Hospital and bioprocess laboratories need to separate cells and sediment from litre-sized batches at the bench.
We want an electric swing-out centrifuge for them: its buckets hang at rest and swing level as it turns. Room air is the only cooling.

1. We will sell 1,500 a year. We are a sheet-metal and machining shop, and injection tools are open to us only for palm-sized parts.
2. It takes four capped 750 mL bottles, 98 mm across, 156 mm to the rim, 159 mm over the cap and 62 mm over the cap's grips. Contents weigh up to 1.2 g/mL.
3. With all four full, it gives at least 4,400 g at the bottom of the bottles.
4. Closed and without its lead, it is at most 620 mm wide, 780 mm deep and 510 mm high. The bench takes 125 kg, bottles included.
5. It runs on 230 V, 50 Hz, through a 10 A lead with an IEC 60320 C13 connector.
6. It meets IEC 61010-2-020. The lid stays locked until the rotor stands still, and a rotor that bursts at full speed stays inside the housing.
7. After a power cut, the samples can be reached with a hand tool.
8. Users fill by eye. Opposite bottles that differ by 20 g must still run; at 50 g the machine must stop itself.
9. One hand raises and shuts the lid, with at most 70 N. It stays open by itself, clear of a bottle lifted straight out at the front.
10. Users take out the rotor and buckets, and autoclave them with the bottles at 121 °C. The chamber is wiped with 70% ethanol, and a broken bottle must not wet any mains part.
11. The controls work with wet gloves and wipe clean.

# The design

**What a full bottle does at speed**

Four places and the capped bottle set the rotor's size. Swung level, a cap points at the axis and ends 81 mm inside its pivot. With the pivots at 100 mm radius, the caps would end 19 mm from the axis with a half-width of 28 mm, so neighbours would collide. I put the pivots at 130 mm. The bucket's floor is then at 208 mm, and 4,600 rpm gives 1.118e-5 × 20.8 cm × 4,600² = 4,920 g.

A loaded bucket weighs about 2.15 kg, with its centre of mass at about 153 mm. It pulls 2.15 × 0.153 × 482² = 76 kN, or 38 kN on each of its two pivots. This load case rules the rotor.

**Buckets that hang and swing**

The buckets are forged 7075-T6 aluminium, turned and milled all over so that their masses match. Stainless steel of the same shape would add about 2 kg and nearly double the pull. The hard-anodised surface is sealed with PTFE.

The pivots could be pins on the bucket or trunnions on the rotor. I choose trunnions, so the bucket needs only two open slots and lifts straight off. Each slot ends in one arc that beds on the 32 mm trunnion. About 13 mm of length bears, so the mean pressure is 38,000 / (32 × 13) = 91 MPa.

**One forging for the rotor**

Separate pins in an aluminium rotor would be easier to machine. But the arm between two buckets is only 20.8 mm wide at its neck and 44 mm thick. Its worst case is two opposite buckets running with the other two left off. Then 38 kN pulls 21.6 mm off the neck's middle: 820 N m over 3,170 mm³ is 260 MPa, and tension adds 30. This 290 MPa is already more than half the yield of strong aluminium. In steel, the pull of the arm's own outer end adds nearly 60, but about 350 MPa is little over a third of the 1,000 MPa of 17-4PH stainless steel aged to H1025. Stress peaks at the neck's fillets, the buckets' stress at their slots and the fatigue life of both are still to be worked out.

So yoke, hub and eight trunnions are one stainless forging, turned, milled, ground in the cone and balanced. The trunnions run into the arms with an 11 mm root radius.

The rotor sits on a 1-in-3 cone, with a cross pin for torque. Its nut presses through a disc spring and is captive under a circlip. Nine turns undo it, and on its way up it pushes on the circlip and lifts the rotor off its cone. The speed magnets are samarium-cobalt in heat-cured epoxy, to stand the autoclave.

**Living with uneven bottles**

A 20 g difference at 152 mm radius pulls with 0.02 × 0.152 × 482² = 700 N, turning 77 times a second. A drive bolted to the floor would pass that to the bench. I stand the motor on three soft butyl mounts, 30 × 30 mm, so that it turns about its own centre of mass at speed.

The price is two critical speeds on the way up. I estimate a swing near 270 rpm and a wobble between 1,350 and 1,600 rpm. An accelerometer on the motor plate cuts the drive at the swing that about 30 g causes at each speed.

The 750 W induction motor has no brushes to shed dust. The turning parts hold about 45 kJ by estimate, so full speed takes at least 45,000 / 750 = 60 s. In braking, the inverter sends this energy to a 300 W resistor.

**Holding a burst**

A bucket that breaks loose leaves at 0.153 × 482 = 74 m/s and carries 5.8 kJ. If the rotor splits in two, each half carries about 22 kJ; whether the ring holds that must be worked out before the burst test. A square box of 10 mm plate round the bowl would need about a quarter more steel than a ring, and its flat sides would bend. I use a rolled ring of S355, 10 mm thick and 338 mm high, welded to the base. It weighs about 35 kg, the largest single share of the mass. Its arches for air and cables stay below the rotor's plane. A welded stay ties it to the front wall, which carries the lid lock.

The duct's window in the ring, 76 × 51 mm, lies in the rotor's plane. A bucket cannot pass it, but a fragment could, and up to 69 degrees aslant. A flat plate 40 mm behind the window would have to reach about 145 mm to each side to catch it. Instead, two cheeks run from the ring through slots in the rear wall, and a sloping shield closes the space between them. All three are 10 mm S355 like the ring, and the cheeks are welded to it through its window.

**A lock that draws the lid down**

A solenoid latch would hold the lid but could not pull it onto its seal. Here a gear motor turns an eccentric, which slides a steel bar by 20 mm. Two wedge hooks enter the lid's strikers and draw it down. The eccentric stops at dead centre, where force on the hooks cannot turn it. Two lid switches and the lock switch sit in series, and the drive is enabled only when all three are closed. The lock's motor may free the lid only when the speed sensor and the inverter's zero-speed contact both report standstill.

A 6 mm hexagon key through the fascia turns the lock back without power. The port in the lid shows whether the rotor has stopped.

The lid weighs about 9 kg, with its centre 0.28 m from the hinges: 25 N m. Two 200 N gas springs at 54 mm give 22 N m. That leaves about 5 N to lift at the front edge. At 65 degrees the springs' 23 N m exceed the weight's 12 and hold the lid against a stop.

**Keeping air and spills apart from the mains**

The rotor pumps air in through the lid and out through a window in the bowl. A rubber duct takes it through the ring to the rear wall, with any spray. There the shield turns both down, as a way out at the top would blow warm air at the lid's inlets. Spray runs into a tray between the cheeks, which holds about 75 mL and keeps it off the fan, vents and mains inlet below. The air leaves to the rear, over the tray's lip. A separate 120 mm fan cools motor, resistor and inverter. The bowl is spun from stainless steel, 480 mm across, which leaves 17 mm beside the swung buckets. A silicone gasket seals its rim, and a rubber boot closes the gap to the swaying motor.

**Housing and controls for this shop**

Base, walls, shell and brackets are laser-cut, and bent where needed. Tabs in slots place the welded pieces. The lid's skin and liner and the fascia are too large for our injection tools. Sheet steel would need many bends and seams for their stepped, rounded shapes, so they are thermoformed ABS with 3 to 4 degrees of draft. Only the knob, the port and two collars are injection moulded. Gasket, boot, duct and feet are compression moulded.

Keys lie under one polyester film, unbroken over them, with raised pillows that a gloved finger can find. Motor, inverter, supply, resistor, fan, gas springs, switches, display and fasteners are bought.

**Order of assembly**

1. Weld ring, walls, stay and ribs to the base, then cheeks, shield and tray to ring and rear wall; fit feet and fan.
2. Fit mounts, the motor on its plate, the electrical units and the lock, and wire them.
3. Connect the finished fascia's switch and board, hook it on and fit its two screws.
4. Fit gas springs, shell, bowl, duct, boot and gasket.
5. Fit rotor and buckets, then the lid.

**Check against the brief**

1. Tools: met; the largest injected part, a collar, is 46 mm long. Volume: not shown; machine hours for 1,500 rotors and 6,000 buckets a year have to be added up.
2. Four bottles: met; the bucket's bore is 99 mm for a 98 mm bottle, and the hanging caps end about 10 mm below the lid's liner.
3. Force on the sample: 4,920 g at 4,600 rpm; that 750 W holds this speed against the air's drag is to be tested.
4. Size: met, about 560 × 753 × 458 mm over screw heads, port and tray. Mass: estimated at 115 kg, or 118 kg with full bottles; to be weighed.
5. Supply: met by rating, 1,000 W and up to 4.8 A, with a C14 inlet.
6. Standard: lock and burst are to be tested, and the emergency key can free the lid too soon (see 7). Shield and cheeks stand across every level path through the duct's window; whether they and their welds hold a fragment is part of the burst test.
7. Power cut: the key reaches the lock, but the effort of turning it against the gear motor is to be tested. The key does not sense the rotor, so the user must look through the port first. This stays open against need 6: add a catch that senses the rotor, or ask the buyer whether a warning at the keyhole will do. Neither is in the model yet.
8. Uneven bottles: to be tested. The 30 g limit and the wobble rest on estimated mount stiffness.
9. Lid: the clearance is met, as the open lid ends about 50 mm behind a bottle at the front place. The force is estimated at 56 N at most, with the gasket fully pressed, and is to be tested.
10. Cleaning: materials are chosen for it, but ethanol can crack stressed ABS, so the lid's liner needs a wipe test or another plastic; autoclave cycles and spills are to be tested. Bleach must be kept off the buckets, and the trunnions need regular grease.
11. Controls: to be tested with gloves. The film wipes clean; the mains rocker and the knob's encoder aren't specified as sealed, and must be replaced by types that are.

How far samples warm in a long run is also to be measured.

design.py (build123d, millimetres) builds the pieces and their assembly, and ends with product, the parts list, where each made piece names the folder of its shop programs. Its other words: bodies: what moves as one, the first standing still; joins: how the copies of a body hold; joints: a tree, each at 0 in the pose drawn; stops: copies that meet at the end of a range; loops: pins that close a linkage; followers: pushed along until they touch; springs: their two ends; order: each copy with the way it comes from, and how far; show: about six seconds of the product at work; along: threaded on before the wire is fixed; bends: pressed aside as the other moves; yearly: how many are made in a year; spec: the ratings, loads, sizes and flows of such a product; harnesses: wires and cables with their ends, holds and runs, cut to length. Part 1 of 3:

FILE: design.py
"""Benchtop centrifuge with a four-place swing-out rotor, 4 x 750 mL at 4,600 rpm. The rotor turns about z."""
from math import cos, radians, sin, sqrt, tan

from build123d import *


# Housing
WIDTH, FRONT, REAR = 554, -318, 278
FOOT_H, DECK, HEIGHT = 18, 362, 456
SHELL_T, THIN, PLATE, ARMOUR = 1.5, 3, 4, 10  # sheet thicknesses; the inner bend radius equals the thickness
LOCK_WASHER_T, WASHER_T, CLINCH_HOLE = 0.8, 1.6, 8.75
FLOOR, CEILING = FOOT_H + PLATE, DECK - SHELL_T
BASE_W, BASE_H = 550, 30
TAB, TAB_PLAY, WALL_TAB_X, RIB_TAB_Y, STAY_W, STAY_Z = (30, 3.5), 0.3, 120, 225, 120, 283  # tabs in slots place the welded pieces
FOOT_D, FOOT_WEB = 68, 5
FEET = [(-214, -278), (214, -278), (-240, 235), (240, 235)]
SIDE_SCREW_Y, SIDE_SCREW_Z = [FRONT + 52 + 174 * k for k in range(4)], 33
VENT, VENT_AT, VENT_PITCH = (124, 4.5), (FRONT + 118, DECK - 54), 10.5
WALL_Y = -289  # rear face of the front wall
GROMMETS, GROMMET_HOLE = [(-130, 85), (140, 170), (168, 95)], 20
INLET_AT, EARTHS = (165, 70), [(120, 235), (20, -125)]  # the inlet's earth has a screw of its own
FAN_AT, FAN_SIZE, FAN_T, FAN_BORE, FAN_HOLES = (-90, 90), 120, 25, 115.6, [(x, z) for x in (-52.5, 52.5) for z in (-52.5, 52.5)]
ROCKER_AT, ROCKER_CUT, ROCKER_PIVOT = (168, -19), (28.7, 22), 1.1  # the mains switch, under the fascia

# Fascia; its profiles are (depth before the shell, z, radius)
FASCIA_T, DRAFT, SLOPE = 2.9, 3, 33
APRON_W, APRON_DEPTH, APRON_Z, APRON_R = 542, 38, 32, 18
BAND_W, BAND_TOP, BAND_NOSE_Z, BAND_ROOT_Z = 548, (27, DECK - 5), 254, 158
CONSOLE_W, CONSOLE_TOP, CONSOLE_NOSE_Z, CONSOLE_ROOT_Z = 444, (46, DECK - 10), 246, 146
FRAME_W, FRAME_H, HOOK_Z, HOOK_LIFT, FASCIA_FIXING = 314, 86, DECK - 27, 6, (WALL_TAB_X, FLOOR + 5)
WALL_FRONT, KEYHOLE = WALL_Y - PLATE, 9

# Control panel; places are (along, up the slope) from its middle, heights are above the fascia
PANEL_SIZE, PANEL_T, PANEL_DROP, FILM_T, FILM_RIM = (302, 88), 2, 57, 0.3, 2.5
PANEL_WINDOW, BOARD_SIZE, BOARD_T, BOARD_TOP = (278, 64), (272, 70), 1.6, -8
DISPLAY_AT, DISPLAY_GLASS, PANE, DISPLAY_HOLES = (-32, 5), (194, 14), (202, 22), [(-92, 0), (92, 0)]
KEY, KEY_RISE, KEY_FLANK, KEY_STEM, KEY_TRAVEL, ENCODER_BUSH = (21, 13), 0.8, 0.7, 10.5, 0.25, 7  # a stem ends 0.3 under its pillow
KEYS = [(-117 + 33.5 * k, -23) for k in range(6)] + [(122, -23 + 24.5 * k) for k in range(3)]
KNOB_AT, KNOB_D, KNOB_H, KNOB_Z = (89, 5), 28, 17, 3.5
STANDOFFS = [(u, v) for u in (-100, 0, 100) for v in (-30, 30)]
PANEL_STUDS, M3_CLEAR = [(u, v) for u in (-145, 145) for v in (-28, 28)], 3.4
PANEL_SEAT = Pos(0, -CONSOLE_TOP[0], CONSOLE_TOP[1]) * Rot(90 - SLOPE, 0, 0) * Pos(0, -PANEL_DROP, 0)
WINDOW_Z = PANEL_SEAT.position.Z - 1
ROCKER_SEAT = Pos(0, -0.1, APRON_Z) * Rot(-DRAFT, 0, 0) * Pos(*ROCKER_AT) * Rot(180, 0, 0)

# Lid; heights are above the deck, and its profiles are (y, z, radius)
SKIN_T, LINER_T, LID_GAP, LID_DRAFT, LID_OPEN = 2.6, 2.7, 3, 4, 65
LID_W, LID_REAR, LID_CORNER, TONGUE_W = 546, 272, 22, 442
SHOULDER = [(-326, -20), (-300, 32, 45), (-150, 78, 600), (300, 78), (300, -20)]
TONGUE = [(-346, -20), (-314, 45, 61), (-152, HEIGHT - DECK, 616), (300, HEIGHT - DECK), (300, -20)]
LINER_TOP, LINER_RIM = 19, [(212, -323, 10), (212, -304, 6), (264, -304, 14), (264, 263, 14)]
LINER_EDGE = [(218, -330.3, 9), (218, -310.2, 3), (270.1, -310.2, 11), (270.1, 269.1, 19.5)]  # the flange is trimmed to the inside of the skin
DISH = [(240, LINER_TOP), (229, LINER_TOP, 5), (224, 6.5, 3), (212, 6.5, 6), (196, 14, 12), (58, 18.5, 6), (20, 45, 6), (-5, 45)]
PETAL, PETALS, SIGHT_D = [(25, -5.5, 3), (54, -15.5, 6), (54, 15.5, 6), (25, 5.5, 3)], 9, 24
ARCH = [(-205, -17), (205, -17), (115, 17, 60), (-115, 17, 60)]  # clears the gasket as the lid opens
AIR_SLOT, AIR_SLOTS = (60, 6), [(x, z) for x in (-105, -35, 35, 105) for z in (36, 50)]
LID_PLATE_W, LID_PLATE_Y, TAPE_T, TAPE_R, PROP_W, PROP_Y = 500, (-294, 244), 1, 233, 40, (-210, 150)
LID_PLATE_TOP = LINER_TOP + TAPE_T + THIN
LUG_X = 215  # the plane of strikers, hinge arms and gas springs
STRIKER_Y, STRIKER_W, STRIKER_TIP, STRIKER_SILL = -274, 26, -32, -25
HINGE_X, HINGE_W, HINGE_FRONT, HINGE_AT, HINGE_SCREW_Z = 192.5, 40, 249, (260, 44), (-20, -48)
HINGE_NOTCH = (56, 120)
SPRING_Y, SPRING_TOP, SPRING_SHUT, FORK_NECK = 206, 6, 172, 24
SPRING_FOOT = DECK + SPRING_TOP - SPRING_SHUT
COLLAR_Y, COLLAR_CUT = 201, (38, 26)

BAR_Y, THROW, CAM_D = STRIKER_Y, 10, 40
CAM_X, CAM_Z = 232, DECK - 92
GUIDES, GUIDE_D, GUIDE_H, GUIDE_BORE, GUIDE_FOOT = [(x, DECK - 47) for x in (-145, 145)], 10, 17.2, 6.4, 18
DOG_X, DOG_Z = (-188, -174), DECK - 86
LID_PUSH, DOG_PUSH, SWITCH_TRAVEL = 3, 2.4, 6.5  # a switch trips 1.2 into its travel
SWITCH_T, SWITCH_MIDDLE, SWITCH_HOLES, TAB_PITCH, PAD_T = 10.3, (-6.3, -15.75), [(-17.4, -10.6), (4.8, -20.9)], 6, 10
GEAR_Y, GEAR_HOLES, GEAR_FIXINGS = -244, [(-13.4, 0.75), (13.4, 0.75), (0, -22.5)], [(-11, -72), (11, -72)]
CAM_SHAFT_Y, CAM_SHAFT_L, CAM_SHAFT_D, CAM_SEAT, CAM_SEAT_L, CAM_T, GRUB_AT = -251, 138, 16, 14, 27, 8, 8

# Chamber and drive
BOWL_R, BOWL_T, BOWL_Z, BOWL_CORNER, BOWL_HOLE, BOWL_RIM = 240, 1.2, 167, 40, 150, 10
BOWL_H, BOWL_WINDOW, BOWL_WINDOW_Z = DECK + BOWL_RIM - BOWL_Z, (70, 46), 152
GASKET_H, CROWN_T = LINER_TOP - LINER_T + 2, 1.2
RING_R, RING_H, RING_TABS, DUCT_T, DUCT_Z = 246, CEILING - FLOOR - 0.5, (15, 165, 270), 2, BOWL_Z + BOWL_WINDOW_Z
RING_CUTS = [(45, 0, (210, 180)), (118, 0, (210, 266)), (225, 0, (210, 180)), (315, 0, (210, 180)), (90, DUCT_Z - FLOOR, (76, 51))]  # angle, height and size
SHIELD_X, SHIELD_TOP, SHIELD_H, SHIELD_TILT, SHIELD_TONGUE = 40, DECK - 7, 90, 25, 60  # behind the ring's window
TRAY_Z, TRAY_DEPTH, TRAY_LIP = 232, 50, 25
POSTS, POST_D, POST_H = [(-185, 0), (92, -160), (92, 160)], 16, BOWL_Z - BOWL_T - FLOOR
POST_DRILL, POST_TAP = 17, 13
MOUNT_R, MOUNT_D, MOUNT_H, MOTOR_PLATE_R, MOTOR_BOLT_R, MOTOR_NECK, SWAY = 90, 30, 30, 112, 50, (36, 6), 1.5
SENSOR_AT, SENSOR_HOLES = (-95, 0), [(0, -17), (0, 17)]  # it cuts the drive at the swing that 30 g in one bucket gives at each speed
MOTOR_D, MOTOR_Z, MOTOR_TOP, COVER_BOLT_R, BOOT_T = 130, FLOOR + MOUNT_H + ARMOUR, 204, 48, 2
BOOT_FOOT, BOOT_SEAT = BOWL_Z - BOWL_T - BOOT_T - MOTOR_TOP, 0.8 * BOOT_T
INVERTER_AT, INVERTER_HOLES = (160, 0), [(x, y) for x in (-32, 32) for y in (-73, 73)]
SUPPLY_AT, SUPPLY_HOLES = (0, -199), [(0, -27.5), (0, 27.5)]
RESISTOR_AT, RESISTOR_HOLES = (-55, 150), [(-100, 0), (100, 0)]
FLOOR_TIES = [(180, 135), (218, 0), (190, -130), (175, -225), (-130, -190), (-150, -80), (80, -130), (150, -170), (100, 138), (85, 205), (108, -45)]
WALL_TIES, FRONT_TIES = [(x, 205) for x in (95, 0, -100, -215)], [(-130, 170), (140, 225)]

# Rotor; heights are above the pivots
ROTOR_TURN, PIVOT_R, PIVOT_Z, ROTOR_T, FORK, FORK_OUT, FORK_TIP = 27, 130, 283, 44, 83.5, 102, 150
FORK_SIDE = [(40, 22, 20), (98, FORK, 11), (FORK_TIP, FORK), (FORK_TIP, FORK_OUT, 8)]
CLAMP_R, CLAMP_HOLE = 156, 7  # the rotor is screwed down for milling
TRUNNION_D, TRUNNION_END, TRUNNION_ROOT, TRUNNION_TIP = 32, 54.5, 11, 5  # each carries 38 kN at full speed, and is greased
HUB_R, HUB_FOOT, FLANGE_R, FLANGE_Z, MAGNET_R, MAGNET_POCKET = 24, -68, 36, -46, 30.5, (6.1, 3)
CONE, SHAFT_D, DRIVER, DRIVER_Z, MARK = [(15, -48), (9.5, -15)], 16, (6, 44), -54, (1.5, 0.5)  # the cone is 1 in 3
DRIVER_SLOT, RAMP_H, RAMP_ANGLE = (6.2, 18), 11, 30  # until the ramps have led the driver in, the nut cannot reach its thread
NUT_D, NUT_H, NUT_FLANGE, NUT_NECK, NUT_AF, NUT_PITCH, NUT_Z, NUT_RUN = 41.5, 26, 5, (28, 12), 24, 1.5, 10, 13.5
NUT_BORE, CLIP_GROOVE, CLIP_Z = 42, (44.5, 1.85), NUT_Z + NUT_FLANGE + 1  # DIN 472; undone, the nut lifts the rotor off its cone by the circlip
DISC_Z = NUT_Z - 1.7  # the disc spring is 2.15 high when free, and presses with 1.4 kN

# Buckets; heights are above the pivot
BUCKET_BORE, BUCKET_R, BUCKET_FLOOR, BUCKET_FOOT, BUCKET_RIM = 49.5, 54, -78, -89, 33  # takes a 750 mL bottle, 98 across
BAND_R, LUG_R, LUG_FLANK, LUG_FOOT, LUG_ROOT, SLOT_FLOOR, SLOT_FILLET = 57, 72.5, 30, 2, -35, 54.2, 4
EAR_Z, EAR_R = BUCKET_RIM + 5, 12
EAR_TOP = EAR_Z + EAR_R
BUCKET_OUTSIDE = [(0, BUCKET_FOOT), (BUCKET_R, BUCKET_FOOT, 16), (BUCKET_R, LUG_ROOT, 20), (LUG_R, LUG_FOOT), (LUG_R, EAR_TOP)]
BUCKET_INSIDE = [(BUCKET_BORE, EAR_TOP), (BUCKET_BORE, BUCKET_FLOOR, 11), (0, BUCKET_FLOOR)]
SLOT_R, SLOT_FLARE, SLOT_FOOT = TRUNNION_D / 2 + 0.1, 7, -50  # the slot ends in one arc, which beds on the trunnion
SLOT_APEX = SLOT_R / sin(radians(SLOT_FLARE)) - 0.05
SLOT_MOUTH = (SLOT_APEX - SLOT_FOOT) * tan(radians(SLOT_FLARE))
PIN_SLOT = [(-SLOT_MOUTH, SLOT_FOOT), (SLOT_MOUTH, SLOT_FOOT), (0, SLOT_APEX, SLOT_R)]
OVER_RIM = [(-75, BUCKET_RIM), (-EAR_R, BUCKET_RIM, 4), (-EAR_R, EAR_TOP, 11.5), (EAR_R, EAR_TOP, 11.5), (EAR_R, BUCKET_RIM, 4), (75, BUCKET_RIM), (75, 60), (-75, 60)]
BAIL_HALF, BAIL_REACH, BAIL_BEND, BAIL_EYE = BAND_R + 0.5, 64, 50, 9.5

UP = (Align.CENTER, Align.CENTER, Align.MIN)
DOWN = (Align.CENTER, Align.CENTER, Align.MAX)
CUT = Mode.SUBTRACT
SIDES, CENTRE = (-1, 1), [(0, 0)]
X, Y, Z = Vector(1, 0, 0), Vector(0, 1, 0), Vector(0, 0, 1)


def outline(corners, inset=0):
    """A polygon whose corners are (u, v) or (u, v, radius)."""
    with BuildSketch() as shape:
        Polygon(*[c[:2] for c in corners], align=None)
        for u, v, radius in (c for c in corners if len(c) == 3):
            fillet(shape.vertices().sort_by_distance((u, v, 0))[0], radius)
        if inset:
            offset(amount=-inset, kind=Kind.INTERSECTION)
    return shape.sketch


def mirrored(corners):
    """The right half of a polygon, and then its left half."""
    return corners + [(-u, *rest) for u, *rest in reversed(corners)]


def turned(corners, angle):
    c, s = cos(radians(angle)), sin(radians(angle))
    return [(u * c - v * s, u * s + v * c, *rest) for u, v, *rest in corners]


def revolved(corners):
    """The solid of a section (r, z) about z."""
    with BuildPart() as solid:
        with BuildSketch(Plane.XZ):
            add(outline(corners))
        revolve()
    return solid.part


def holes(d, places, origin=(0, 0)):
    """Cuts round holes in the open sketch."""
    with Locations(origin), Locations(*places):
        Circle(d / 2, mode=CUT)


def circle_of(radius, count, start=0):
    return [turned([(radius, 0)], start + 360 * k / count)[0] for k in range(count)]


def creases(part):
    """The edges of a part at which two faces meet at an angle."""
    normals = {}
    for face in part.faces():
        for edge in face.edges():
            normals.setdefault(edge, []).append(face.normal_at(edge @ 0.5))
    return [edge for edge, pair in normals.items() if pair[0].dot(pair[-1]) < 0.99]


def channel(width, height, t):
    """The section of a sheet bent to a U, standing on v = 0."""
    half = width / 2
    return outline(mirrored([(half, 0, 2 * t), (half, height), (half - t, height), (half - t, t, t)]))


# Housing


def make_base():
    with BuildPart() as base:
        with BuildSketch(Plane.XZ.offset(-REAR)):
            add(channel(BASE_W, BASE_H, PLATE))
        extrude(amount=REAR - FRONT)
        for d, origin, places in ((4, (0, 0), FEET + EARTHS), (6.6, (0, 0), POSTS), (9, (0, 0), circle_of(MOUNT_R, 3, 90)),
                                  (4, INVERTER_AT, INVERTER_HOLES), (4, RESISTOR_AT, RESISTOR_HOLES), (3.5, SUPPLY_AT, SUPPLY_HOLES)):
            with Locations(origin), Locations(*places):
                Hole(d / 2)
        with BuildSketch():
            for at, t, turn in (((WALL_TAB_X, WALL_Y - PLATE / 2), PLATE, 0), ((WALL_TAB_X, REAR), 2 * THIN, 0), ((LUG_X, RIB_TAB_Y), PLATE, 90)):
                with Locations(*mirrored([at])):
                    Rectangle(TAB[0] + TAB_PLAY, t + TAB_PLAY, rotation=turn)
            with Locations(*[Rot(0, 0, angle) * Pos(RING_R + ARMOUR / 2, 0) for angle in RING_TABS]):
                Rectangle(ARMOUR + 1.5, TAB[0] + 2)
        extrude(amount=PLATE, mode=CUT)
        with BuildSketch(Plane.YZ), Locations(*[(y, SIDE_SCREW_Z - FOOT_H) for y in SIDE_SCREW_Y]):
            Circle(2)
        extrude(amount=WIDTH, both=True, mode=CUT)
    return base.part


def tab(middle, edge=FLOOR):
    """The corners of a tab under an edge."""
    left, right = middle - TAB[0] / 2, middle + TAB[0] / 2
    return [(left, edge), (left, edge - TAB[1]), (right, edge - TAB[1]), (right, edge)]


def wall_outline():
    half, foot = WIDTH / 2 - 2, BASE_W / 2 - 2 * PLATE
    return outline(mirrored([*tab(WALL_TAB_X), (foot, FLOOR), (foot, FOOT_H + BASE_H + 1), (half, FOOT_H + BASE_H + 1), (half, CEILING, 4)]))


def make_front_wall():  # burst plate and carrier of the lock
    with BuildPart() as wall:
        with BuildSketch(Plane.XZ):
            add(wall_outline())
            holes(GROMMET_HOLE, GROMMETS)
            holes(CAM_SHAFT_D + 0.4, [(CAM_X, CAM_Z)])
            holes(6.4, GUIDES)
            holes(4, GEAR_FIXINGS, (CAM_X, CAM_Z))
            holes(4, mirrored([FASCIA_FIXING]))
            holes(3, [(p.X, p.Z) for seat in SWITCHES for p in switch_holes(seat)])
            with Locations(*mirrored([((FRAME_W - PANEL_T) / 2, HOOK_Z)])):
                Rectangle(PLATE, 11 + HOOK_LIFT, align=(Align.CENTER, Align.MIN), mode=CUT)
            with Locations(*mirrored([(LUG_X, CEILING)])):
                Rectangle(12, 50, mode=CUT)  # the strikers swing through here
            with Locations((0, STAY_Z + PLATE / 2)):
                Rectangle(TAB[0] + TAB_PLAY, PLATE + TAB_PLAY, mode=CUT)
        extrude(amount=PLATE)
    return wall.part


def make_stay():  # ties the lock's wall to the guard ring
    with BuildPart() as stay:
        with BuildSketch():
            add(outline([*tab(0, WALL_Y), *mirrored([(STAY_W / 2, WALL_Y), (STAY_W / 2, -RING_R)])]))
            Circle(RING_R + ARMOUR, mode=CUT)
        extrude(amount=PLATE)
    return stay.part


def make_rear_wall():
    with BuildPart() as wall:
        with BuildSketch(Plane.XZ):
            add(wall_outline())
            holes(6.6, mirrored([(HINGE_X, DECK + z) for z in HINGE_SCREW_Z]))
            with Locations(INLET_AT):
                Rectangle(27.5, 32, mode=CUT)  # IEC 60320 C14 inlet with fuse
            with Locations((0, DUCT_Z)), GridLocations(9, 0, 7, 1):
                SlotOverall(BOWL_WINDOW[1] - 3 * DUCT_T, 5, rotation=90, mode=CUT)  # the chamber's air leaves here
            with Locations(*mirrored([(SHIELD_X + ARMOUR / 2, DUCT_Z)])):
                Rectangle(ARMOUR + TAB_PLAY, SHIELD_TONGUE + TAB_PLAY, mode=CUT)  # the shield's cheeks reach the ring here
            with Locations((130, 190)), GridLocations(12, 0, 8, 1):
                SlotOverall(80, 6, rotation=90, mode=CUT)  # the motor's air leaves here and at the sides
            holes(5.2, FAN_HOLES, FAN_AT)
            for x in range(-50, 51, 10):
                with Locations((FAN_AT[0] + x, FAN_AT[1])):
                    SlotOverall(round(sqrt(FAN_BORE ** 2 - 4 * x ** 2)), 6, rotation=90, mode=CUT)
        extrude(amount=THIN)
    return wall.part


def make_rear_rib():  # stiffens the rear wall beside a hinge and carries a gas spring
    with BuildPart() as rib:
        with BuildSketch(Plane.YZ):
            back, ledge = REAR - THIN, SPRING_FOOT + 8
            add(outline([(175, FLOOR), *tab(RIB_TAB_Y), (back, FLOOR), (back, CEILING - 10), (255, CEILING - 10, 4), (228, ledge, 6), (SPRING_Y - 12, ledge, 6)]))
            holes(6.3, [(SPRING_Y, SPRING_FOOT)])
        extrude(amount=PLATE / 2, both=True)
    return rib.part


def make_guard_ring():  # holds a burst; air and cables pass its four arches, and the duct its window
    with BuildPart() as ring:
        Cylinder(RING_R + ARMOUR, RING_H, align=UP)
        Hole(RING_R)
        for mode, thick, patches in ((Mode.ADD, ARMOUR, [(angle, -TAB[1] / 2, TAB) for angle in RING_TABS]), (CUT, 2 * ARMOUR, RING_CUTS)):
            for angle, z, (width, height) in patches:
                span = width / radians(RING_R + ARMOUR / 2)
                with BuildSketch(Plane.XZ.rotated((0, 0, angle - span / 2))), Locations((RING_R + ARMOUR / 2, z)):
                    Rectangle(thick, height)
                revolve(revolution_arc=span, mode=mode)
    return ring.part


def make_shield_cheek():  # ties the shield to the guard ring, and stops fragments that fly out aslant
    tongue, lip, top = SHIELD_TONGUE / 2, REAR + TRAY_DEPTH, CEILING - 0.5
    root = sqrt((RING_R + ARMOUR) ** 2 - SHIELD_X ** 2)  # its square end meets the ring along one edge
    with BuildPart() as cheek:
        with BuildSketch(Plane.YZ):
            add(outline([(root, DUCT_Z - tongue), (root, DUCT_Z + tongue), (REAR, DUCT_Z + tongue), (REAR, top), (REAR + ARMOUR, top),
                         (lip, TRAY_Z + 43, 4), (lip, TRAY_Z, 2 * PLATE), (REAR, TRAY_Z), (REAR, DUCT_Z - tongue)]))
        extrude(amount=ARMOUR / 2, both=True)
    return cheek.part


def make_shield():  # stops fragments that pass the ring's window, and turns air and spray down
    corners = turned([(0, 0), (ARMOUR, 0), (ARMOUR, -SHIELD_H), (0, -SHIELD_H)], SHIELD_TILT)
    with BuildPart() as shield:
        with BuildSketch(Plane.YZ):
            add(outline([(REAR + u, SHIELD_TOP + v) for u, v in corners]))
        extrude(amount=SHIELD_X, both=True)
    return shield.part


def make_drip_tray():  # catches what runs off the shield; the air leaves over its lip
    lip, top = REAR + TRAY_DEPTH, TRAY_Z + TRAY_LIP
    with BuildPart() as tray:
        with BuildSketch(Plane.YZ):
            add(outline([(REAR, TRAY_Z), (lip, TRAY_Z, 2 * PLATE), (lip, top), (lip - PLATE, top), (lip - PLATE, TRAY_Z + PLATE, PLATE), (REAR, TRAY_Z + PLATE)]))
        extrude(amount=SHIELD_X, both=True)
    return tray.part


def make_shell():
    with BuildPart() as shell:
        with BuildSketch(Plane.XZ.offset(-REAR)), Locations((0, DECK)):
            add(channel(WIDTH, DECK - FOOT_H, SHELL_T), rotation=180)
        extrude(amount=REAR - FRONT)
        with BuildSketch(Plane.XY.offset(CEILING)):
            Circle(BOWL_R + 3)
            with Locations(*mirrored([(LUG_X, STRIKER_Y)])):
                SlotOverall(STRIKER_W + 10, 8, rotation=90)
            with Locations(*mirrored([(LUG_X, COLLAR_Y)])):
                SlotOverall(*COLLAR_CUT, rotation=90)
            with Locations(*mirrored([(HINGE_X, REAR)])):
                Rectangle(HINGE_W + 1, 2 * (REAR - HINGE_FRONT) + 1)
        extrude(amount=SHELL_T, mode=CUT)
        with BuildSketch(Plane.YZ):
            with Locations(VENT_AT), GridLocations(0, VENT_PITCH, 1, 5):
                SlotOverall(*VENT)
            with Locations(*[(y, SIDE_SCREW_Z) for y in SIDE_SCREW_Y]):
                SlotOverall(7, 4.8, rotation=90)
        extrude(amount=WIDTH, both=True, mode=CUT)
    return shell.part


def make_foot():
    r = FOOT_D / 2
    return revolved([(8, 0), (r - 1, 0, 6), (r, FOOT_H), (r - 8, FOOT_H), (r - 9, 7, 2), (16, 7, 2), (15, FOOT_H), (3.8, FOOT_H), (3.8, FOOT_H - FOOT_WEB), (7.5, FOOT_H - FOOT_WEB)])


def make_collar():  # lines the deck's slot round a gas spring
    length, width = COLLAR_CUT
    with BuildPart() as collar:
        with BuildSketch():
            SlotOverall(length + 8, width + 8, rotation=90)
        extrude(amount=1.2, taper=10)
        with BuildSketch():
            SlotOverall(length - 0.1, width - 0.1, rotation=90)
        extrude(amount=-3, taper=1)
        with BuildSketch(Plane.XY.offset(-3)):
            SlotOverall(length - 2.8, width - 2.8, rotation=90)
        extrude(amount=5, taper=1, mode=CUT)
    return collar.part


# Fascia and control panel


def fascia_step(profile, width, radius, inset, front=(-150,)):
    """One step of the fascia: its profile between two drafted, rounded ends."""
    with BuildPart() as step:
        with BuildSketch(Plane.YZ):
            add(outline([(-depth, *rest) for depth, *rest in profile], inset))
        extrude(amount=WIDTH, both=True)
        with BuildSketch():
            add(outline(mirrored([(width / 2 + y * tan(radians(DRAFT)), y, *rest) for y, *rest in (front, (10,))]), inset))
        extrude(amount=HEIGHT, mode=Mode.INTERSECT)
        fillet([e for e in creases(step.part) if e.center().Y < 9], radius - inset)
    return step.part


def nose(top, nose_z, root_z):
    depth, z = top
    return [(-20, root_z), (depth + (z - nose_z) * tan(radians(SLOPE)), nose_z, 22), (depth, z, 10), (-20, z + (depth + 20) * tan(radians(DRAFT)))]


def fascia_form(inset):
    """The solid behind the fascia's outer face, or behind its inner face."""
    apron = [(depth, APRON_Z + depth * tan(radians(DRAFT))) for depth in (-20, 60)] + [(60, 280), (-20, 283)]
    with BuildPart() as form:
        add(fascia_step(apron, APRON_W, 6, inset, (-APRON_DEPTH, APRON_R)))
        add(fascia_step(nose(BAND_TOP, BAND_NOSE_Z, BAND_ROOT_Z), BAND_W, 7, inset))
        add(fascia_step(nose(CONSOLE_TOP, CONSOLE_NOSE_Z, CONSOLE_ROOT_Z), CONSOLE_W, 9, inset))
        with Locations((0, inset - FASCIA_T, (FOOT_H + DECK) / 2)):
            Box(WIDTH + 60, 20, DECK + 40, align=(Align.CENTER, Align.MIN, Align.CENTER))
    return form.part


def make_fascia():
    with BuildPart() as fascia:
        add(fascia_form(0))
        add(fascia_form(FASCIA_T), mode=CUT)
        with Locations((0, 0, FOOT_H)):
            Box(WIDTH, 300, DECK - FOOT_H, align=UP, mode=Mode.INTERSECT)
        with BuildSketch(Plane(PANEL_SEAT)), Locations(*PANEL_STUDS):
            Circle(M3_CLEAR / 2)
        extrude(amount=5, both=True, mode=CUT)
        with BuildSketch(Plane.XZ):
            with Locations((0, WINDOW_Z)):
                RectangleRounded(*PANEL_WINDOW, 4)
            with Locations((CAM_X, CAM_Z)):
                Circle(KEYHOLE / 2)  # the emergency key goes in here
            with Locations(*mirrored([FASCIA_FIXING])):
                Circle(2.5)
        extrude(amount=120, mode=CUT)
        with BuildSketch(), Locations(ROCKER_AT):
            RectangleRounded(*ROCKER_CUT, 0.5)
        extrude(amount=APRON_Z + 6, mode=CUT)
    return fascia.part


def make_panel_frame():  # backs the panel and hooks into the front wall; with two screws out, the fascia lifts off
    edge = [(p.Y, p.Z) for p in (spot(PANEL, 0, side * FRAME_H / 2, depth) for side, depth in ((-1, -16), (-1, 0), (1, 0), (1, -12)))]
    hook = [(WALL_Y - 20, HOOK_Z + 10), (WALL_Y + 7, HOOK_Z + 10, 3), (WALL_Y + 7, HOOK_Z - 5, 2), (WALL_Y + 2, HOOK_Z - 5), (WALL_Y, HOOK_Z), (WALL_Y - 20, HOOK_Z, 10)]
    with BuildPart() as frame:
        with BuildSketch(Plane(PANEL * Pos(0, 0, -FASCIA_T) * Rot(-90, 0, 0))):
            add(channel(FRAME_W, 120, PANEL_T))
        extrude(amount=120, both=True)
        with BuildSketch(Plane.YZ):
            add(outline(edge + hook))
        extrude(amount=FRAME_W, both=True, mode=Mode.INTERSECT)
        with BuildSketch(Plane(PANEL)):
            RectangleRounded(BOARD_SIZE[0] + 6, BOARD_SIZE[1] + 2, 3)
            with Locations(*PANEL_STUDS):
                Circle(M3_CLEAR / 2)
        extrude(amount=-10, mode=CUT)
    return frame.part


def drilled(d, depth):
    """A blind hole up from z = 0, with the drill's point."""
    return revolved([(0, 0), (d / 2, 0), (d / 2, depth), (0, depth + 0.3 * d)])


def make_panel():
    with BuildPart() as panel:
        with BuildSketch():
            RectangleRounded(*PANEL_SIZE, 1.5)
            with Locations(DISPLAY_AT):
                Rectangle(PANE[0] + 0.4, PANE[1] + 0.4, mode=CUT)
            holes(ENCODER_BUSH + 1, [KNOB_AT, *KEYS])
            holes(4.2, STANDOFFS)
            holes(3, PANEL_STUDS)
        extrude(amount=PANEL_T)
    return panel.part


def make_pane():  # the film is stuck over its rim
    with BuildPart() as pane:
        Box(*PANE, PANEL_T, align=UP)
    return pane.part


def film_form(z, rim=FILM_RIM):
    """The solid under the film's face or back, with a pillow for each key."""
    with BuildPart() as pillow:
        for rise, less in ((0, 0), (KEY_RISE, KEY_FLANK)):
            with BuildSketch(Plane.XY.offset(z + rise)):
                Ellipse(KEY[0] / 2 - less, KEY[1] / 2 - less)
        loft()
    with BuildPart() as form:
        with BuildSketch(Plane.XY.offset(z)):
            RectangleRounded(PANEL_SIZE[0] - 2 * rim, PANEL_SIZE[1] - 2 * rim, 1.5)
        extrude(amount=-z - 10)
        with Locations(*KEYS):
            add(pillow.part)
    return form.part


def make_panel_film():
    with BuildPart() as film:
        add(film_form(FILM_T))
        add(film_form(0), mode=CUT)
        with BuildSketch():
            with Locations(DISPLAY_AT):
                RectangleRounded(*DISPLAY_GLASS, 1.5)
            with Locations(KNOB_AT):
                Circle(ENCODER_BUSH / 2)
        extrude(amount=FILM_T, mode=CUT)
    return film.part


def make_knob():
    r, ceiling = KNOB_D / 2, KNOB_H - 2
    with BuildPart() as knob:
        add(revolved([(r - 2, 0), (r, 0), (r - 1, KNOB_H, 2.5), (0, KNOB_H), (0, 10), (3.1, 10), (3.2, 6), (4.1, 6), (4.2, ceiling, 0.5), (r - 2.9, ceiling, 1)]))
        with BuildSketch(Plane.XY.offset(10)):  # 6 mm D shaft, 4.5 over the flat
            Circle(3.05)
            with Locations((0, 4.5)):
                Rectangle(6, 6, mode=CUT)
            holes(0.8, circle_of(3.25, 6, 30)[3:])  # three crush ribs
        extrude(amount=ceiling - 10, mode=CUT)
    return knob.part


def make_control_board():
    with BuildPart() as board:
        with BuildSketch():
            RectangleRounded(*BOARD_SIZE, 3)
            holes(3.2, STANDOFFS)
            holes(3.2, DISPLAY_HOLES, DISPLAY_AT)
            holes(2.6, circle_of(5.6, 2, 90), KNOB_AT)  # the encoder's lugs
        extrude(amount=BOARD_T)
    return board.part


# Lid


def drafted(plan, inset, top):
    """A plan, given at the lid's lower edge, drawn up with the lid's draft."""
    with BuildPart() as block:
        with BuildSketch(Plane.XY.offset(-10)):
            add(outline(plan, inset - (10 + LID_GAP) * tan(radians(LID_DRAFT))))
        extrude(amount=top + 10, taper=LID_DRAFT)
    return block.part


def lid_step(profile, plan, radius, inset):
    """One level of the skin: its side profile inside a drafted plan, with the top edges rounded."""
    with BuildPart() as step:
        add(drafted(plan, inset, 110))
        with BuildSketch(Plane.YZ):
            add(outline(profile, inset))
        extrude(amount=WIDTH, both=True, mode=Mode.INTERSECT)
        fillet([e for e in creases(step.part) if e.center().Z > 0], radius - inset)
    return step.part


def skin_form(inset):
    """The solid under the skin's outer face, or under its inner face."""
    side, half = LID_W / 2, TONGUE_W / 2
    with BuildPart() as form:
        add(lid_step(SHOULDER, mirrored([(side, -400), (side, LID_REAR, LID_CORNER)]), 12, inset))
        add(lid_step(TONGUE, mirrored([(half, -400), (half, half, half - 10)]), 10, inset))
        fillet([e for e in creases(form.part) if e.center().Z > 0], 3 + inset)
    return form.part


def make_lid_skin():
    with BuildPart() as skin:
        add(skin_form(0))
        split(bisect_by=Plane.XY.offset(LID_GAP))
        add(skin_form(SKIN_T), mode=CUT)
        Hole(SIGHT_D / 2)
        with BuildSketch(Plane.XZ.offset(-REAR)):
            add(outline(ARCH))
            with Locations(*mirrored([(HINGE_X, 0)])):
                RectangleRounded(*HINGE_NOTCH, 4)
            with Locations(*AIR_SLOTS):
                RectangleRounded(*AIR_SLOT, 2.5)
        extrude(amount=18, mode=CUT)
    return skin.part


def liner_form(inset):
    """The solid under the liner's upper face, or under its lower face."""
    with BuildPart() as form:
        add(drafted(mirrored(LINER_RIM), inset, LINER_TOP - inset))
        fillet(form.edges().group_by(Axis.Z)[-1], 6 - inset)
        Hole(236)
        with BuildSketch(Plane.XZ):
            add(outline([*DISH, (-5, -20), (240, -20)], inset))
            with Locations((0, -10)):
                Rectangle(236, 80, align=Align.MIN, mode=Mode.INTERSECT)
        revolve()
        with Locations((0, -30, LID_GAP + LINER_T - inset)):
            Box(620, 680, 30, align=DOWN)
    return form.part


LINER_CUTS = [((0, LID_REAR), (300, 32))]  # middle and size: at the gasket, the strikers, the springs and the hinges
LINER_CUTS += [((s * x, y), size) for s in SIDES for x, y, size in ((LUG_X, STRIKER_Y, (7, STRIKER_W + 5)), (LUG_X, SPRING_Y, (7, 24)), (HINGE_X, LID_REAR, (HINGE_NOTCH[0], 56)))]


def make_lid_liner():
    with BuildPart() as liner:
        add(liner_form(0))
        add(liner_form(LINER_T), mode=CUT)
        with BuildSketch():
            add(outline(mirrored(LINER_EDGE)))
            Circle(SIGHT_D / 2, mode=CUT)
            with PolarLocations(0, PETALS, 90):
                add(outline(PETAL), mode=CUT)
            for middle, size in LINER_CUTS:
                with Locations(middle):
                    RectangleRounded(*size, 3, mode=CUT)
        extrude(amount=60, mode=Mode.INTERSECT)
    return liner.part


LID_PLATE_PLAN = mirrored([(LID_PLATE_W / 2, y, 12) for y in LID_PLATE_Y])
LID_SLOTS = [((s * LUG_X, y), (PLATE + TAB_PLAY, length + TAB_PLAY)) for s in SIDES for y, length in ((STRIKER_Y, STRIKER_W), (SPRING_Y, 14))]


def lid_plate_face(hole):
    with BuildSketch() as face:
        add(outline(LID_PLATE_PLAN))
        Circle(hole, mode=CUT)
        for middle, size in LID_SLOTS:
            with Locations(middle):
                Rectangle(*size, mode=CUT)
    return face.sketch


def make_lid_plate():  # the skin is bonded on its four bent props, which set its height
    with BuildPart() as plate:
        with BuildSketch(*[Plane.XZ.offset(-y) for y in PROP_Y]), Locations((0, LID_PLATE_TOP - THIN)):
            add(channel(LID_PLATE_W + 4 * THIN + 1, 70, THIN))
        extrude(amount=PROP_W / 2, both=True)
        with BuildSketch(Plane.YZ):
            add(outline(SHOULDER, SKIN_T))
        extrude(amount=WIDTH, both=True, mode=Mode.INTERSECT)
        with BuildSketch(Plane.XY.offset(LID_PLATE_TOP)):
            add(lid_plate_face(62))
        extrude(amount=-THIN)
    return plate.part


def make_lid_tape():  # adhesive foam between plate and liner, as steel and ABS expand unlike
    with BuildPart() as tape:
        extrude(lid_plate_face(TAPE_R), TAPE_T)
    return tape.part


def make_striker():
    half = STRIKER_W / 2
    with BuildPart() as striker:
        with BuildSketch(Plane.YZ):
            add(outline(mirrored([(half, STRIKER_TIP, 2), (half, LID_PLATE_TOP), (half + 3, LID_PLATE_TOP), (half + 3, LID_PLATE_TOP + 6, 2)])))
            with Locations((0, STRIKER_SILL + 10)):
                RectangleRounded(STRIKER_W - 10, 20, 2, mode=CUT)
        extrude(amount=PLATE / 2, both=True)
    return striker.part


def make_hinge_arm():  # its tab reaches through the liner to the gas spring
    (y, z), seat, tip = HINGE_AT, LID_PLATE_TOP, SPRING_TOP - 7
    with BuildPart() as arm:
        with BuildSketch(Plane.YZ):
            tongue = [(SPRING_Y - 7, seat), (SPRING_Y - 7, tip, 6), (SPRING_Y + 7, tip, 6), (SPRING_Y + 7, seat)]
            add(outline([(-200, seat), *tongue, (LID_PLATE_Y[1], seat), (y + 8, z - 8, 6), (y + 8, z + 9, 7), (150, z + 9, 50), (-200, seat + 12, 4)]))
            holes(8.3, [HINGE_AT])
            holes(6.3, [(SPRING_Y, SPRING_TOP)])
        extrude(amount=PLATE / 2, both=True)
    return arm.part


def make_hinge_bracket():
    (y, z), back = HINGE_AT, REAR - THIN
    stop = [(y + u, z + v) for u, v in turned([(reach, LID_PLATE_TOP - z) for reach in (-28, 19)], -LID_OPEN)]  # the open lid's plate lies on this edge
    edge = back - 2 * THIN
    with BuildPart() as bracket:
        with BuildSketch(Plane.XY.offset(-60)), Locations((0, back)):
            add(channel(HINGE_W, 60, THIN), rotation=180)
        extrude(amount=130)
        with BuildSketch(Plane.YZ):
            add(outline([(HINGE_FRONT, -60), (back, -60), (back, 28), (edge, 28), (edge, z + 9, 8), (*stop[0], 2), (HINGE_FRONT, stop[1][1])]))
            holes(8.3, [HINGE_AT])
        extrude(amount=HINGE_W, both=True, mode=Mode.INTERSECT)
        with BuildSketch(Plane.XZ.offset(-back)), Locations(*[(0, height) for height in HINGE_SCREW_Z]):
            Circle(CLINCH_HOLE / 2)
        extrude(amount=THIN, mode=CUT)
    return bracket.part


def make_sight_glass():
    r = SIGHT_D / 2
    return revolved([(0, 0), (r - 1.3, 0, 0.4), (r - 1.25, -3), (r - 0.15, -3), (r - 0.1, 0), (18, 0), (17.8, 1.5, 1), (0, 1.5)])


# Lid lock: the gear motor turns an eccentric in the bar's yoke; half a turn shoots both hooks and ends at dead centre


def make_lock_bar():
    sill, beam = DECK + STRIKER_SILL, GUIDES[0][1]
    hook = [(22, beam), (38, beam), (38, sill + 14, 6), (-14, sill + 14, 3), (-14, sill + 3.5, 1), (-4.5, sill), (22, sill, 2)]  # its wedge draws the lid down
    with BuildPart() as bar:
        with BuildSketch(Plane.XZ):
            with Locations((30, beam)):
                RectangleRounded(2 * LUG_X + 16, 24, 3)
            with Locations(*mirrored([(LUG_X, 0)])):
                add(outline(hook))
            with Locations((sum(DOG_X) / 2, DOG_Z + 12)):
                RectangleRounded(DOG_X[1] - DOG_X[0], 40, 2)  # works the two position switches
            with Locations((CAM_X - THROW, CAM_Z)):
                RectangleRounded(CAM_D + 20, CAM_D + 2 * THROW + 20, 6)
                RectangleRounded(CAM_D + 0.5, CAM_D + 2 * THROW + 2, 4, mode=CUT)
            with Locations(*[(x - THROW, z) for x, z in GUIDES]):
                SlotCenterToCenter(2 * THROW + 2, GUIDE_D + 0.4, mode=CUT)
        extrude(amount=PLATE / 2, both=True)
    return bar.part


GUIDE_OUTSIDE = [(GUIDE_D / 2 - 0.3, GUIDE_H), (GUIDE_D / 2, GUIDE_H - 0.3), (GUIDE_D / 2, GUIDE_H - PLATE - 0.4), (GUIDE_FOOT / 2, GUIDE_H - PLATE - 0.4), (GUIDE_FOOT / 2, 0)]


def make_guide_post():
    return revolved([*GUIDE_OUTSIDE, (GUIDE_BORE / 2, 0), (GUIDE_BORE / 2, GUIDE_H)])


def make_eccentric():
    with BuildPart() as eccentric:
        Cylinder(CAM_D / 2, CAM_T, align=UP)
        with Locations((THROW, 0)):
            Hole(CAM_SEAT / 2)
    return eccentric.part


CAM_SHAFT_SEAT = [(CAM_SEAT / 2 - 0.5, 0), (CAM_SEAT / 2 + 0.02, 1), (CAM_SEAT / 2 + 0.02, CAM_SEAT_L), (CAM_SHAFT_D / 2, CAM_SEAT_L)]
CAM_SHAFT_BORE, KEY_SOCKET, KEY_FUNNEL = (6.1, 16), (6.1, 12), 14


def make_cam_shaft():  # knurled under the eccentric
    with BuildPart() as shaft:
        add(revolved([(0, 0), *CAM_SHAFT_SEAT, (CAM_SHAFT_D / 2, CAM_SHAFT_L), (0, CAM_SHAFT_L)]))
        add(drilled(*CAM_SHAFT_BORE), mode=CUT)
        with Locations(Pos(0, 0, CAM_SHAFT_L) * Rot(180, 0, 0)):
            add(drilled(KEY_SOCKET[0], KEY_SOCKET[1] + 3), mode=CUT)
            Cone(KEY_FUNNEL / 2, 0, KEY_FUNNEL / 2, align=UP, mode=CUT)
        with BuildSketch(Plane.XY.offset(CAM_SHAFT_L)):
            RegularPolygon(KEY_SOCKET[0] / 2, 6, major_radius=False)  # ISO 2936 key, 6 mm: the emergency release
        extrude(amount=-KEY_SOCKET[1], mode=CUT)
        with BuildSketch(Plane.XZ), Locations((0, GRUB_AT)):
            Circle(2)
        extrude(amount=-CAM_SHAFT_D, mode=CUT)
    return shaft.part


def make_gear_bracket():  # about the gear motor's shaft
    t, wall, shelf = THIN, WALL_Y - GEAR_Y, -50
    with BuildPart() as bracket:
        with BuildSketch(Plane.YZ):
            add(outline([(0, 16), (-t, 16), (-t, shelf, t), (wall, shelf, 2 * t), (wall, -82), (wall + t, -82), (wall + t, shelf - t, t), (0, shelf - t, 2 * t)]))
        extrude(amount=22, both=True)
        with BuildSketch(Plane.XZ):
            Circle(6.5)
            with Locations(*GEAR_HOLES):
                Circle(1.7)
            with Locations(*GEAR_FIXINGS):
                Circle(2.5)  # wide, so that the motor lines up with the cam shaft
        extrude(amount=-wall, mode=CUT)
    return bracket.part


def make_switch_pad():
    with BuildPart() as pad:
        with BuildSketch():
            with Locations(SWITCH_MIDDLE):
                RectangleRounded(34, 20, 2)
            holes(M3_CLEAR, SWITCH_HOLES)
        extrude(amount=PAD_T / 2, both=True)
    return pad.part


# Chamber and drive

BOWL_INSIDE = [(BOWL_HOLE / 2, 0), (BOWL_R, 0, BOWL_CORNER), (BOWL_R, BOWL_H)]


def make_bowl():
    outer = BOWL_R + BOWL_T
    with BuildPart() as bowl:
        add(revolved([*BOWL_INSIDE, (outer, BOWL_H), (outer, -BOWL_T, BOWL_CORNER + BOWL_T), (BOWL_HOLE / 2, -BOWL_T)]))
        with Locations(*POSTS):
            Hole(3.3)
        with BuildSketch(Plane.XZ), Locations((0, BOWL_WINDOW_Z)):
            RectangleRounded(*BOWL_WINDOW, 5)  # air outlet
        extrude(amount=-RING_R, mode=CUT)
    return bowl.part


def make_duct():  # buttoned into the bowl's window, it leads air and spray out through the rear wall
    (width, height), mouth = BOWL_WINDOW, BOWL_R - 10
    with BuildPart() as duct:
        for grow, radius in ((0.8, BOWL_R + BOWL_T), (2.5, BOWL_R - DUCT_T)):  # the bead and the flange
            with BuildPart():
                with BuildSketch(Plane.XZ.offset(-mouth)):
                    RectangleRounded(width + 2 * grow, height + 2 * grow, 5 + grow)
                extrude(amount=-20)
                Cylinder(radius + DUCT_T, 2 * height, mode=Mode.INTERSECT)
                Cylinder(radius, 2 * height, mode=CUT)
        for wall, mode in ((0, Mode.ADD), (DUCT_T, CUT)):
            with BuildSketch(Plane.XZ.offset(-mouth)):
                RectangleRounded(width - 2 * wall, height - 2 * wall, 5 - wall)
            extrude(amount=mouth - (REAR - THIN + 0.5), mode=mode)  # its end presses on the wall
        Cylinder(BOWL_R - DUCT_T, 2 * height, mode=CUT)
    return duct.part


def make_bowl_post():  # carries and earths the bowl
    with BuildPart() as post:
        Cylinder(POST_D / 2, POST_H, align=UP)
        with Locations(Pos(), Pos(0, 0, POST_H) * Rot(180, 0, 0)):
            add(drilled(5, POST_DRILL), mode=CUT)
            Cylinder(3, POST_TAP, align=UP, mode=CUT)
    return post.part


GASKET_UNDER = [(BOWL_R - 5, -16), (BOWL_R + 0.1, -16), (BOWL_R + 0.1, BOWL_RIM), (BOWL_R + BOWL_T - 0.2, BOWL_RIM), (BOWL_R + BOWL_T - 0.2, 0),
                (BOWL_R + 4, 0), (BOWL_R + 4.3, 11.5), (BOWL_R + 0.5, 12, 0.5),
                (BOWL_R + 5.5, GASKET_H - CROWN_T, 8), (BOWL_R + 15.3, GASKET_H - CROWN_T, 5.3), (BOWL_R + 15.6, 0), (BOWL_R + 17.5, 0)]
GASKET_RIDGES = [(BOWL_R - 5 - proud, z + up) for z in (1, -5, -11) for proud, up in ((0, 1), (0.4, 0), (0, -1))]


def make_gasket():  # pushed over the bowl's rim; the liner presses its hollow crown 2 down
    return revolved([*GASKET_UNDER, (BOWL_R + 16.5, GASKET_H, 6.5), (BOWL_R - 5, GASKET_H, 15), *GASKET_RIDGES])


def make_boot():  # its groove grips the edge of the bowl's floor, and its wall lets the motor sway
    r, edge, foot, t = MOTOR_D / 2 + 2, BOWL_HOLE / 2, BOOT_FOOT, BOOT_T
    bore = MOTOR_NECK[0] - 0.8  # stretched over the motor's neck
    under, over = foot + t + 0.3, foot + t + BOWL_T - 0.3
    groove = [(edge + 4, foot), (edge + 4, under), (edge + 0.3, under), (edge + 0.3, over), (edge + 6, over), (edge + 5.8, over + t)]
    with BuildPart() as boot:
        add(revolved([(bore, 0), (r, 0, 4), (edge - t, foot), *groove, (edge - 0.7, over + t, 2), (r + 1.7, t, 6), (bore, t)]))
        with Locations(*circle_of(COVER_BOLT_R, 3)):
            Hole(4.5)  # clear of the spacers that limit the squeeze
    return boot.part


def make_motor_cover():  # clamps the boot on the motor
    with BuildPart() as cover:
        with BuildSketch():
            Circle(MOTOR_D / 2 - 3)
            Circle(MOTOR_NECK[0] + 0.3, mode=CUT)
            holes(4.5, circle_of(COVER_BOLT_R, 3))
        extrude(amount=SHELL_T)
    return cover.part


def make_motor_plate():
    with BuildPart() as plate:
        with BuildSketch():
            Circle(MOTOR_PLATE_R)
            Circle(25, mode=CUT)
            holes(9, circle_of(MOUNT_R, 3, 90) + circle_of(MOTOR_BOLT_R, 4, 45))
            holes(4, SENSOR_HOLES, SENSOR_AT)
        extrude(amount=ARMOUR)
    return plate.part


# Rotor

HUB_OUTSIDE = [(HUB_R, HUB_FOOT), (HUB_R, FLANGE_Z, 1), (FLANGE_R, FLANGE_Z), (FLANGE_R, -ROTOR_T / 2, 3), (FLANGE_R + 3.5, -ROTOR_T / 2)]
HUB_INSIDE = [(CONE[0][0] + (CONE[0][1] - HUB_FOOT) / 6, HUB_FOOT), (CONE[1][0] - 0.5, CONE[1][1] + 3), (SHAFT_D / 2 + 0.5, CONE[1][1] + 3)]
RAMP = [(DRIVER_SLOT[0] / 2 + out, HUB_FOOT + z) for out, z in ((RAMP_H / tan(radians(RAMP_ANGLE)), 0), (0, RAMP_H), (0, DRIVER_SLOT[1]))]
NUT_RECESS = [(NUT_BORE / 2, ROTOR_T / 2), (NUT_BORE / 2, NUT_Z - 0.5), (16, NUT_Z - 0.5), (16, DISC_Z), (SHAFT_D / 2 + 0.5, DISC_Z)]


def rotor_plan(side):
    """The four bays, from one side of one."""
    bay = [(x, -y, *rest) for x, y, *rest in reversed(side)] + side
    return [corner for k in range(4) for corner in turned(bay, 90 * k)]


def make_rotor():  # yoke, trunnions and hub are one forging, aged to H1025 for a yield of 1,000 MPa
    r, length = TRUNNION_D / 2, FORK - TRUNNION_END
    skirt = r + TRUNNION_ROOT + 0.2
    trunnion = revolved([(0, -1), (skirt, -1), (skirt, 0), (r, 0, TRUNNION_ROOT), (r, length, TRUNNION_TIP), (0, length)])
    with BuildPart() as rotor:
        extrude(outline(rotor_plan(FORK_SIDE)), ROTOR_T / 2, both=True)
        with PolarLocations(PIVOT_R, 4), Locations(*[Pos(0, side * FORK) * Rot(90 * side, 0, 0) for side in SIDES]):
            add(trunnion)
        Box(2 * FORK_TIP, 2 * FORK_TIP, ROTOR_T, mode=Mode.INTERSECT)
        with PolarLocations(CLAMP_R, 4, 45):
            Hole(CLAMP_HOLE / 2)
        add(revolved([(0, HUB_FOOT), *HUB_OUTSIDE, (0, 0)]))
        add(revolved([(0, HUB_FOOT), *HUB_INSIDE, *NUT_RECESS[::-1], (0, ROTOR_T / 2)]), mode=CUT)
        with Locations((0, 0, CLIP_Z)):
            Cylinder(CLIP_GROOVE[0] / 2, CLIP_GROOVE[1], align=UP, mode=CUT)
        with BuildSketch(Plane.YZ):
            add(outline(mirrored(RAMP)))
            with Locations((0, ROTOR_T / 2)):
                Rectangle(MARK[0], 2 * MARK[1])  # shows how the driver's slot lies
        extrude(amount=PIVOT_R / 2, both=True, mode=CUT)
        with Locations((0, 0, FLANGE_Z)), Locations(*circle_of(MAGNET_R, 6, 30)):
            Cylinder(MAGNET_POCKET[0] / 2, MAGNET_POCKET[1], align=UP, mode=CUT)  # six magnets give the speed
    return rotor.part


def make_rotor_nut():  # M16 x 1.5
    with BuildPart() as nut:
        Cylinder(NUT_D / 2, NUT_FLANGE, align=UP)
        Cylinder(NUT_NECK[0] / 2, NUT_NECK[1], align=UP)
        with BuildSketch():
            RegularPolygon(NUT_AF / 2, 6, major_radius=False)
        extrude(amount=NUT_H)
        Hole(SHAFT_D / 2)
    return nut.part


BAND_PLAN = mirrored([(BAND_R / cos(radians(LUG_FLANK)) - abs(y) * tan(radians(LUG_FLANK)), y, *rest) for y, *rest in ((-LUG_R - 2,), (0, BAND_R), (LUG_R + 2,))])


def make_bucket():  # x points away from the rotor's axis, the trunnions lie along y
    with BuildPart() as slot:
        with BuildSketch(Plane.XZ.offset(SLOT_FLOOR)):
            add(outline(PIN_SLOT))
        extrude(amount=LUG_R)
        fillet(slot.edges().group_by(Axis.Y)[-1], SLOT_FILLET)
    with BuildPart() as bucket:
        add(revolved(BUCKET_OUTSIDE + BUCKET_INSIDE))
        with BuildSketch(Plane.YZ):
            add(outline(OVER_RIM))
            with Locations((0, EAR_Z)):
                Circle(2)
        extrude(amount=LUG_R + 1, both=True, mode=CUT)
        extrude(outline(BAND_PLAN), EAR_TOP - BUCKET_FOOT, both=True, mode=Mode.INTERSECT)
        with PolarLocations(0, 2):
            add(slot.part, mode=CUT)
    return bucket.part


def make_bail():  # the bucket's handle, folded down on a lug
    t = SHELL_T
    with BuildPart() as bail:
        with BuildSketch():
            add(outline(mirrored([(BAIL_HALF, BAIL_REACH, BAIL_BEND), (BAIL_HALF, -12), (BAIL_HALF + t, -12), (BAIL_HALF + t, BAIL_REACH + t, BAIL_BEND + t)])))
        extrude(amount=12, both=True)
        with BuildSketch(Plane.YZ):
            Circle(BAIL_EYE)
            Rectangle(80, 2 * (EAR_Z - BUCKET_RIM), align=(Align.MIN, Align.CENTER))
            Circle(2.1, mode=CUT)
        extrude(amount=70, both=True, mode=Mode.INTERSECT)
    return bail.part


# Bought parts

HEADS = {"ISO7380 M3": (5.7, 1.65), "ISO7380 M4": (7.6, 2.2), "ISO7380 M6": (10.5, 3.3), "ISO4762 M3": (5.5, 3), "ISO4762 M4": (7, 4),
         "ISO4762 M6": (10, 6), "ISO4762 M8": (13, 8), "TAPPING 4.8": (9.1, 4)}


def make_screw(name):
    kind, length = name.split("x")
    d, (across, high) = float(kind.split()[1].lstrip("M")), HEADS[kind]
    with BuildPart() as screw:
        Cylinder(across / 2, high, align=UP)
        fillet(screw.edges().sort_by(Axis.Z)[-1], high * (0.1 if "4762" in kind else 0.8))
        Cylinder(d / 2, float(length), align=DOWN)
        with BuildSketch(Plane.XY.offset(high)):
            RegularPolygon(0.35 * d, 6)
        extrude(amount=-high / 2, mode=CUT)
    return screw.part


def ring(bore, outside, height):
    return revolved([(bore / 2, 0), (outside / 2, 0), (outside / 2, height), (bore / 2, height)])


def hex_nut(d, flats, height, collar=None):
    """The collar, a flange or the seat of a nylon ring, is (diameter, height)."""
    with BuildPart() as nut:
        with BuildSketch():
            RegularPolygon(flats / 2, 6, major_radius=False)
            Circle(d / 2, mode=CUT)
        extrude(amount=height)
        if collar:
            add(ring(d, *collar))
    return nut.part


def make_clinch_nut():  # M6
    return revolved([(3, -0.9), (CLINCH_HOLE / 2, -0.9), (CLINCH_HOLE / 2, 0), (5.5, 0), (5.5, 4), (3, 4)])


def clip_pin(d, grip, groove):
    r, g = d / 2, groove / 2
    return revolved([(0, -1.5), (r + 1.5, -1.5), (r + 1.5, 0), (r, 0), (r, grip), (g, grip), (g, grip + 0.75), (r, grip + 0.75), (r, grip + 2.5), (0, grip + 2.5)])


def e_clip(groove, outside):
    with BuildPart() as clip:
        add(ring(groove, outside, 0.7))
        Box(outside, 0.8 * groove, 2, align=(Align.MIN, Align.CENTER, Align.CENTER), mode=CUT)
    return clip.part

def make_circlip():  # DIN 472
    with BuildPart() as clip:
        with BuildSketch():
            Circle(CLIP_GROOVE[0] / 2)
            Circle(CLIP_GROOVE[0] / 2 - 4.1, mode=CUT)
            with Locations(*turned([(18.3, 0)], 22), *turned([(18.3, 0)], -22)):
                Circle(3)
                Circle(1.25, mode=CUT)
            Rectangle(NUT_BORE, 8, align=(Align.MIN, Align.CENTER), mode=CUT)
        extrude(amount=1.75)
    return clip.part


def make_disc_spring():
    return revolved([(8.15, NUT_Z - 1.25), (15.75, DISC_Z), (15.75, DISC_Z + 1.25), (8.15, NUT_Z)])


PILLAR_L = WALL_FRONT - FRONT


def make_pillar():
    with BuildPart() as pillar:
        add(hex_nut(4, 7, PILLAR_L))
        with Locations((0, 0, PILLAR_L - 10)):
            Cylinder(2, PILLAR_L - 4, align=DOWN)
    return pillar.part


def make_fork_head():  # DIN 71752 G6 x 12; its pin lies along x and its neck points up
    with BuildPart() as fork:
        with Locations((0, 0, -7)):
            Box(12, 12, 25, align=UP)
            fillet(fork.edges().filter_by(Axis.X).group_by(Axis.Z)[0], 4)
            Box(6, 12, 19, align=UP, mode=CUT)
        with Locations((0, 0, 18)):
            Cylinder(5, FORK_NECK - 18, align=UP)
        Cylinder(3.03, 12, rotation=(0, 90, 0), mode=CUT)
        with Locations((0, 0, 13)):
            Cylinder(3, FORK_NECK, align=UP, mode=CUT)
    return fork.part


SPRING_STUD = [(0, 13), (3, 13), (3, FORK_NECK)]


def make_spring_tube():
    return revolved([*SPRING_STUD, (9, FORK_NECK, 3), (9, 140, 2), (4.05, 140), (4.05, 30), (0, 30)])


def make_spring_rod():
    return revolved([*SPRING_STUD, (4, FORK_NECK), (4, 136), (0, 136)])


def make_mount_plate():
    r = MOUNT_D / 2 - 0.3
    return revolved([(4, 0), (r, 0), (r, 2), (6.2, 2), (6.2, 9), (0, 9), (0, 8), (4, 8)])
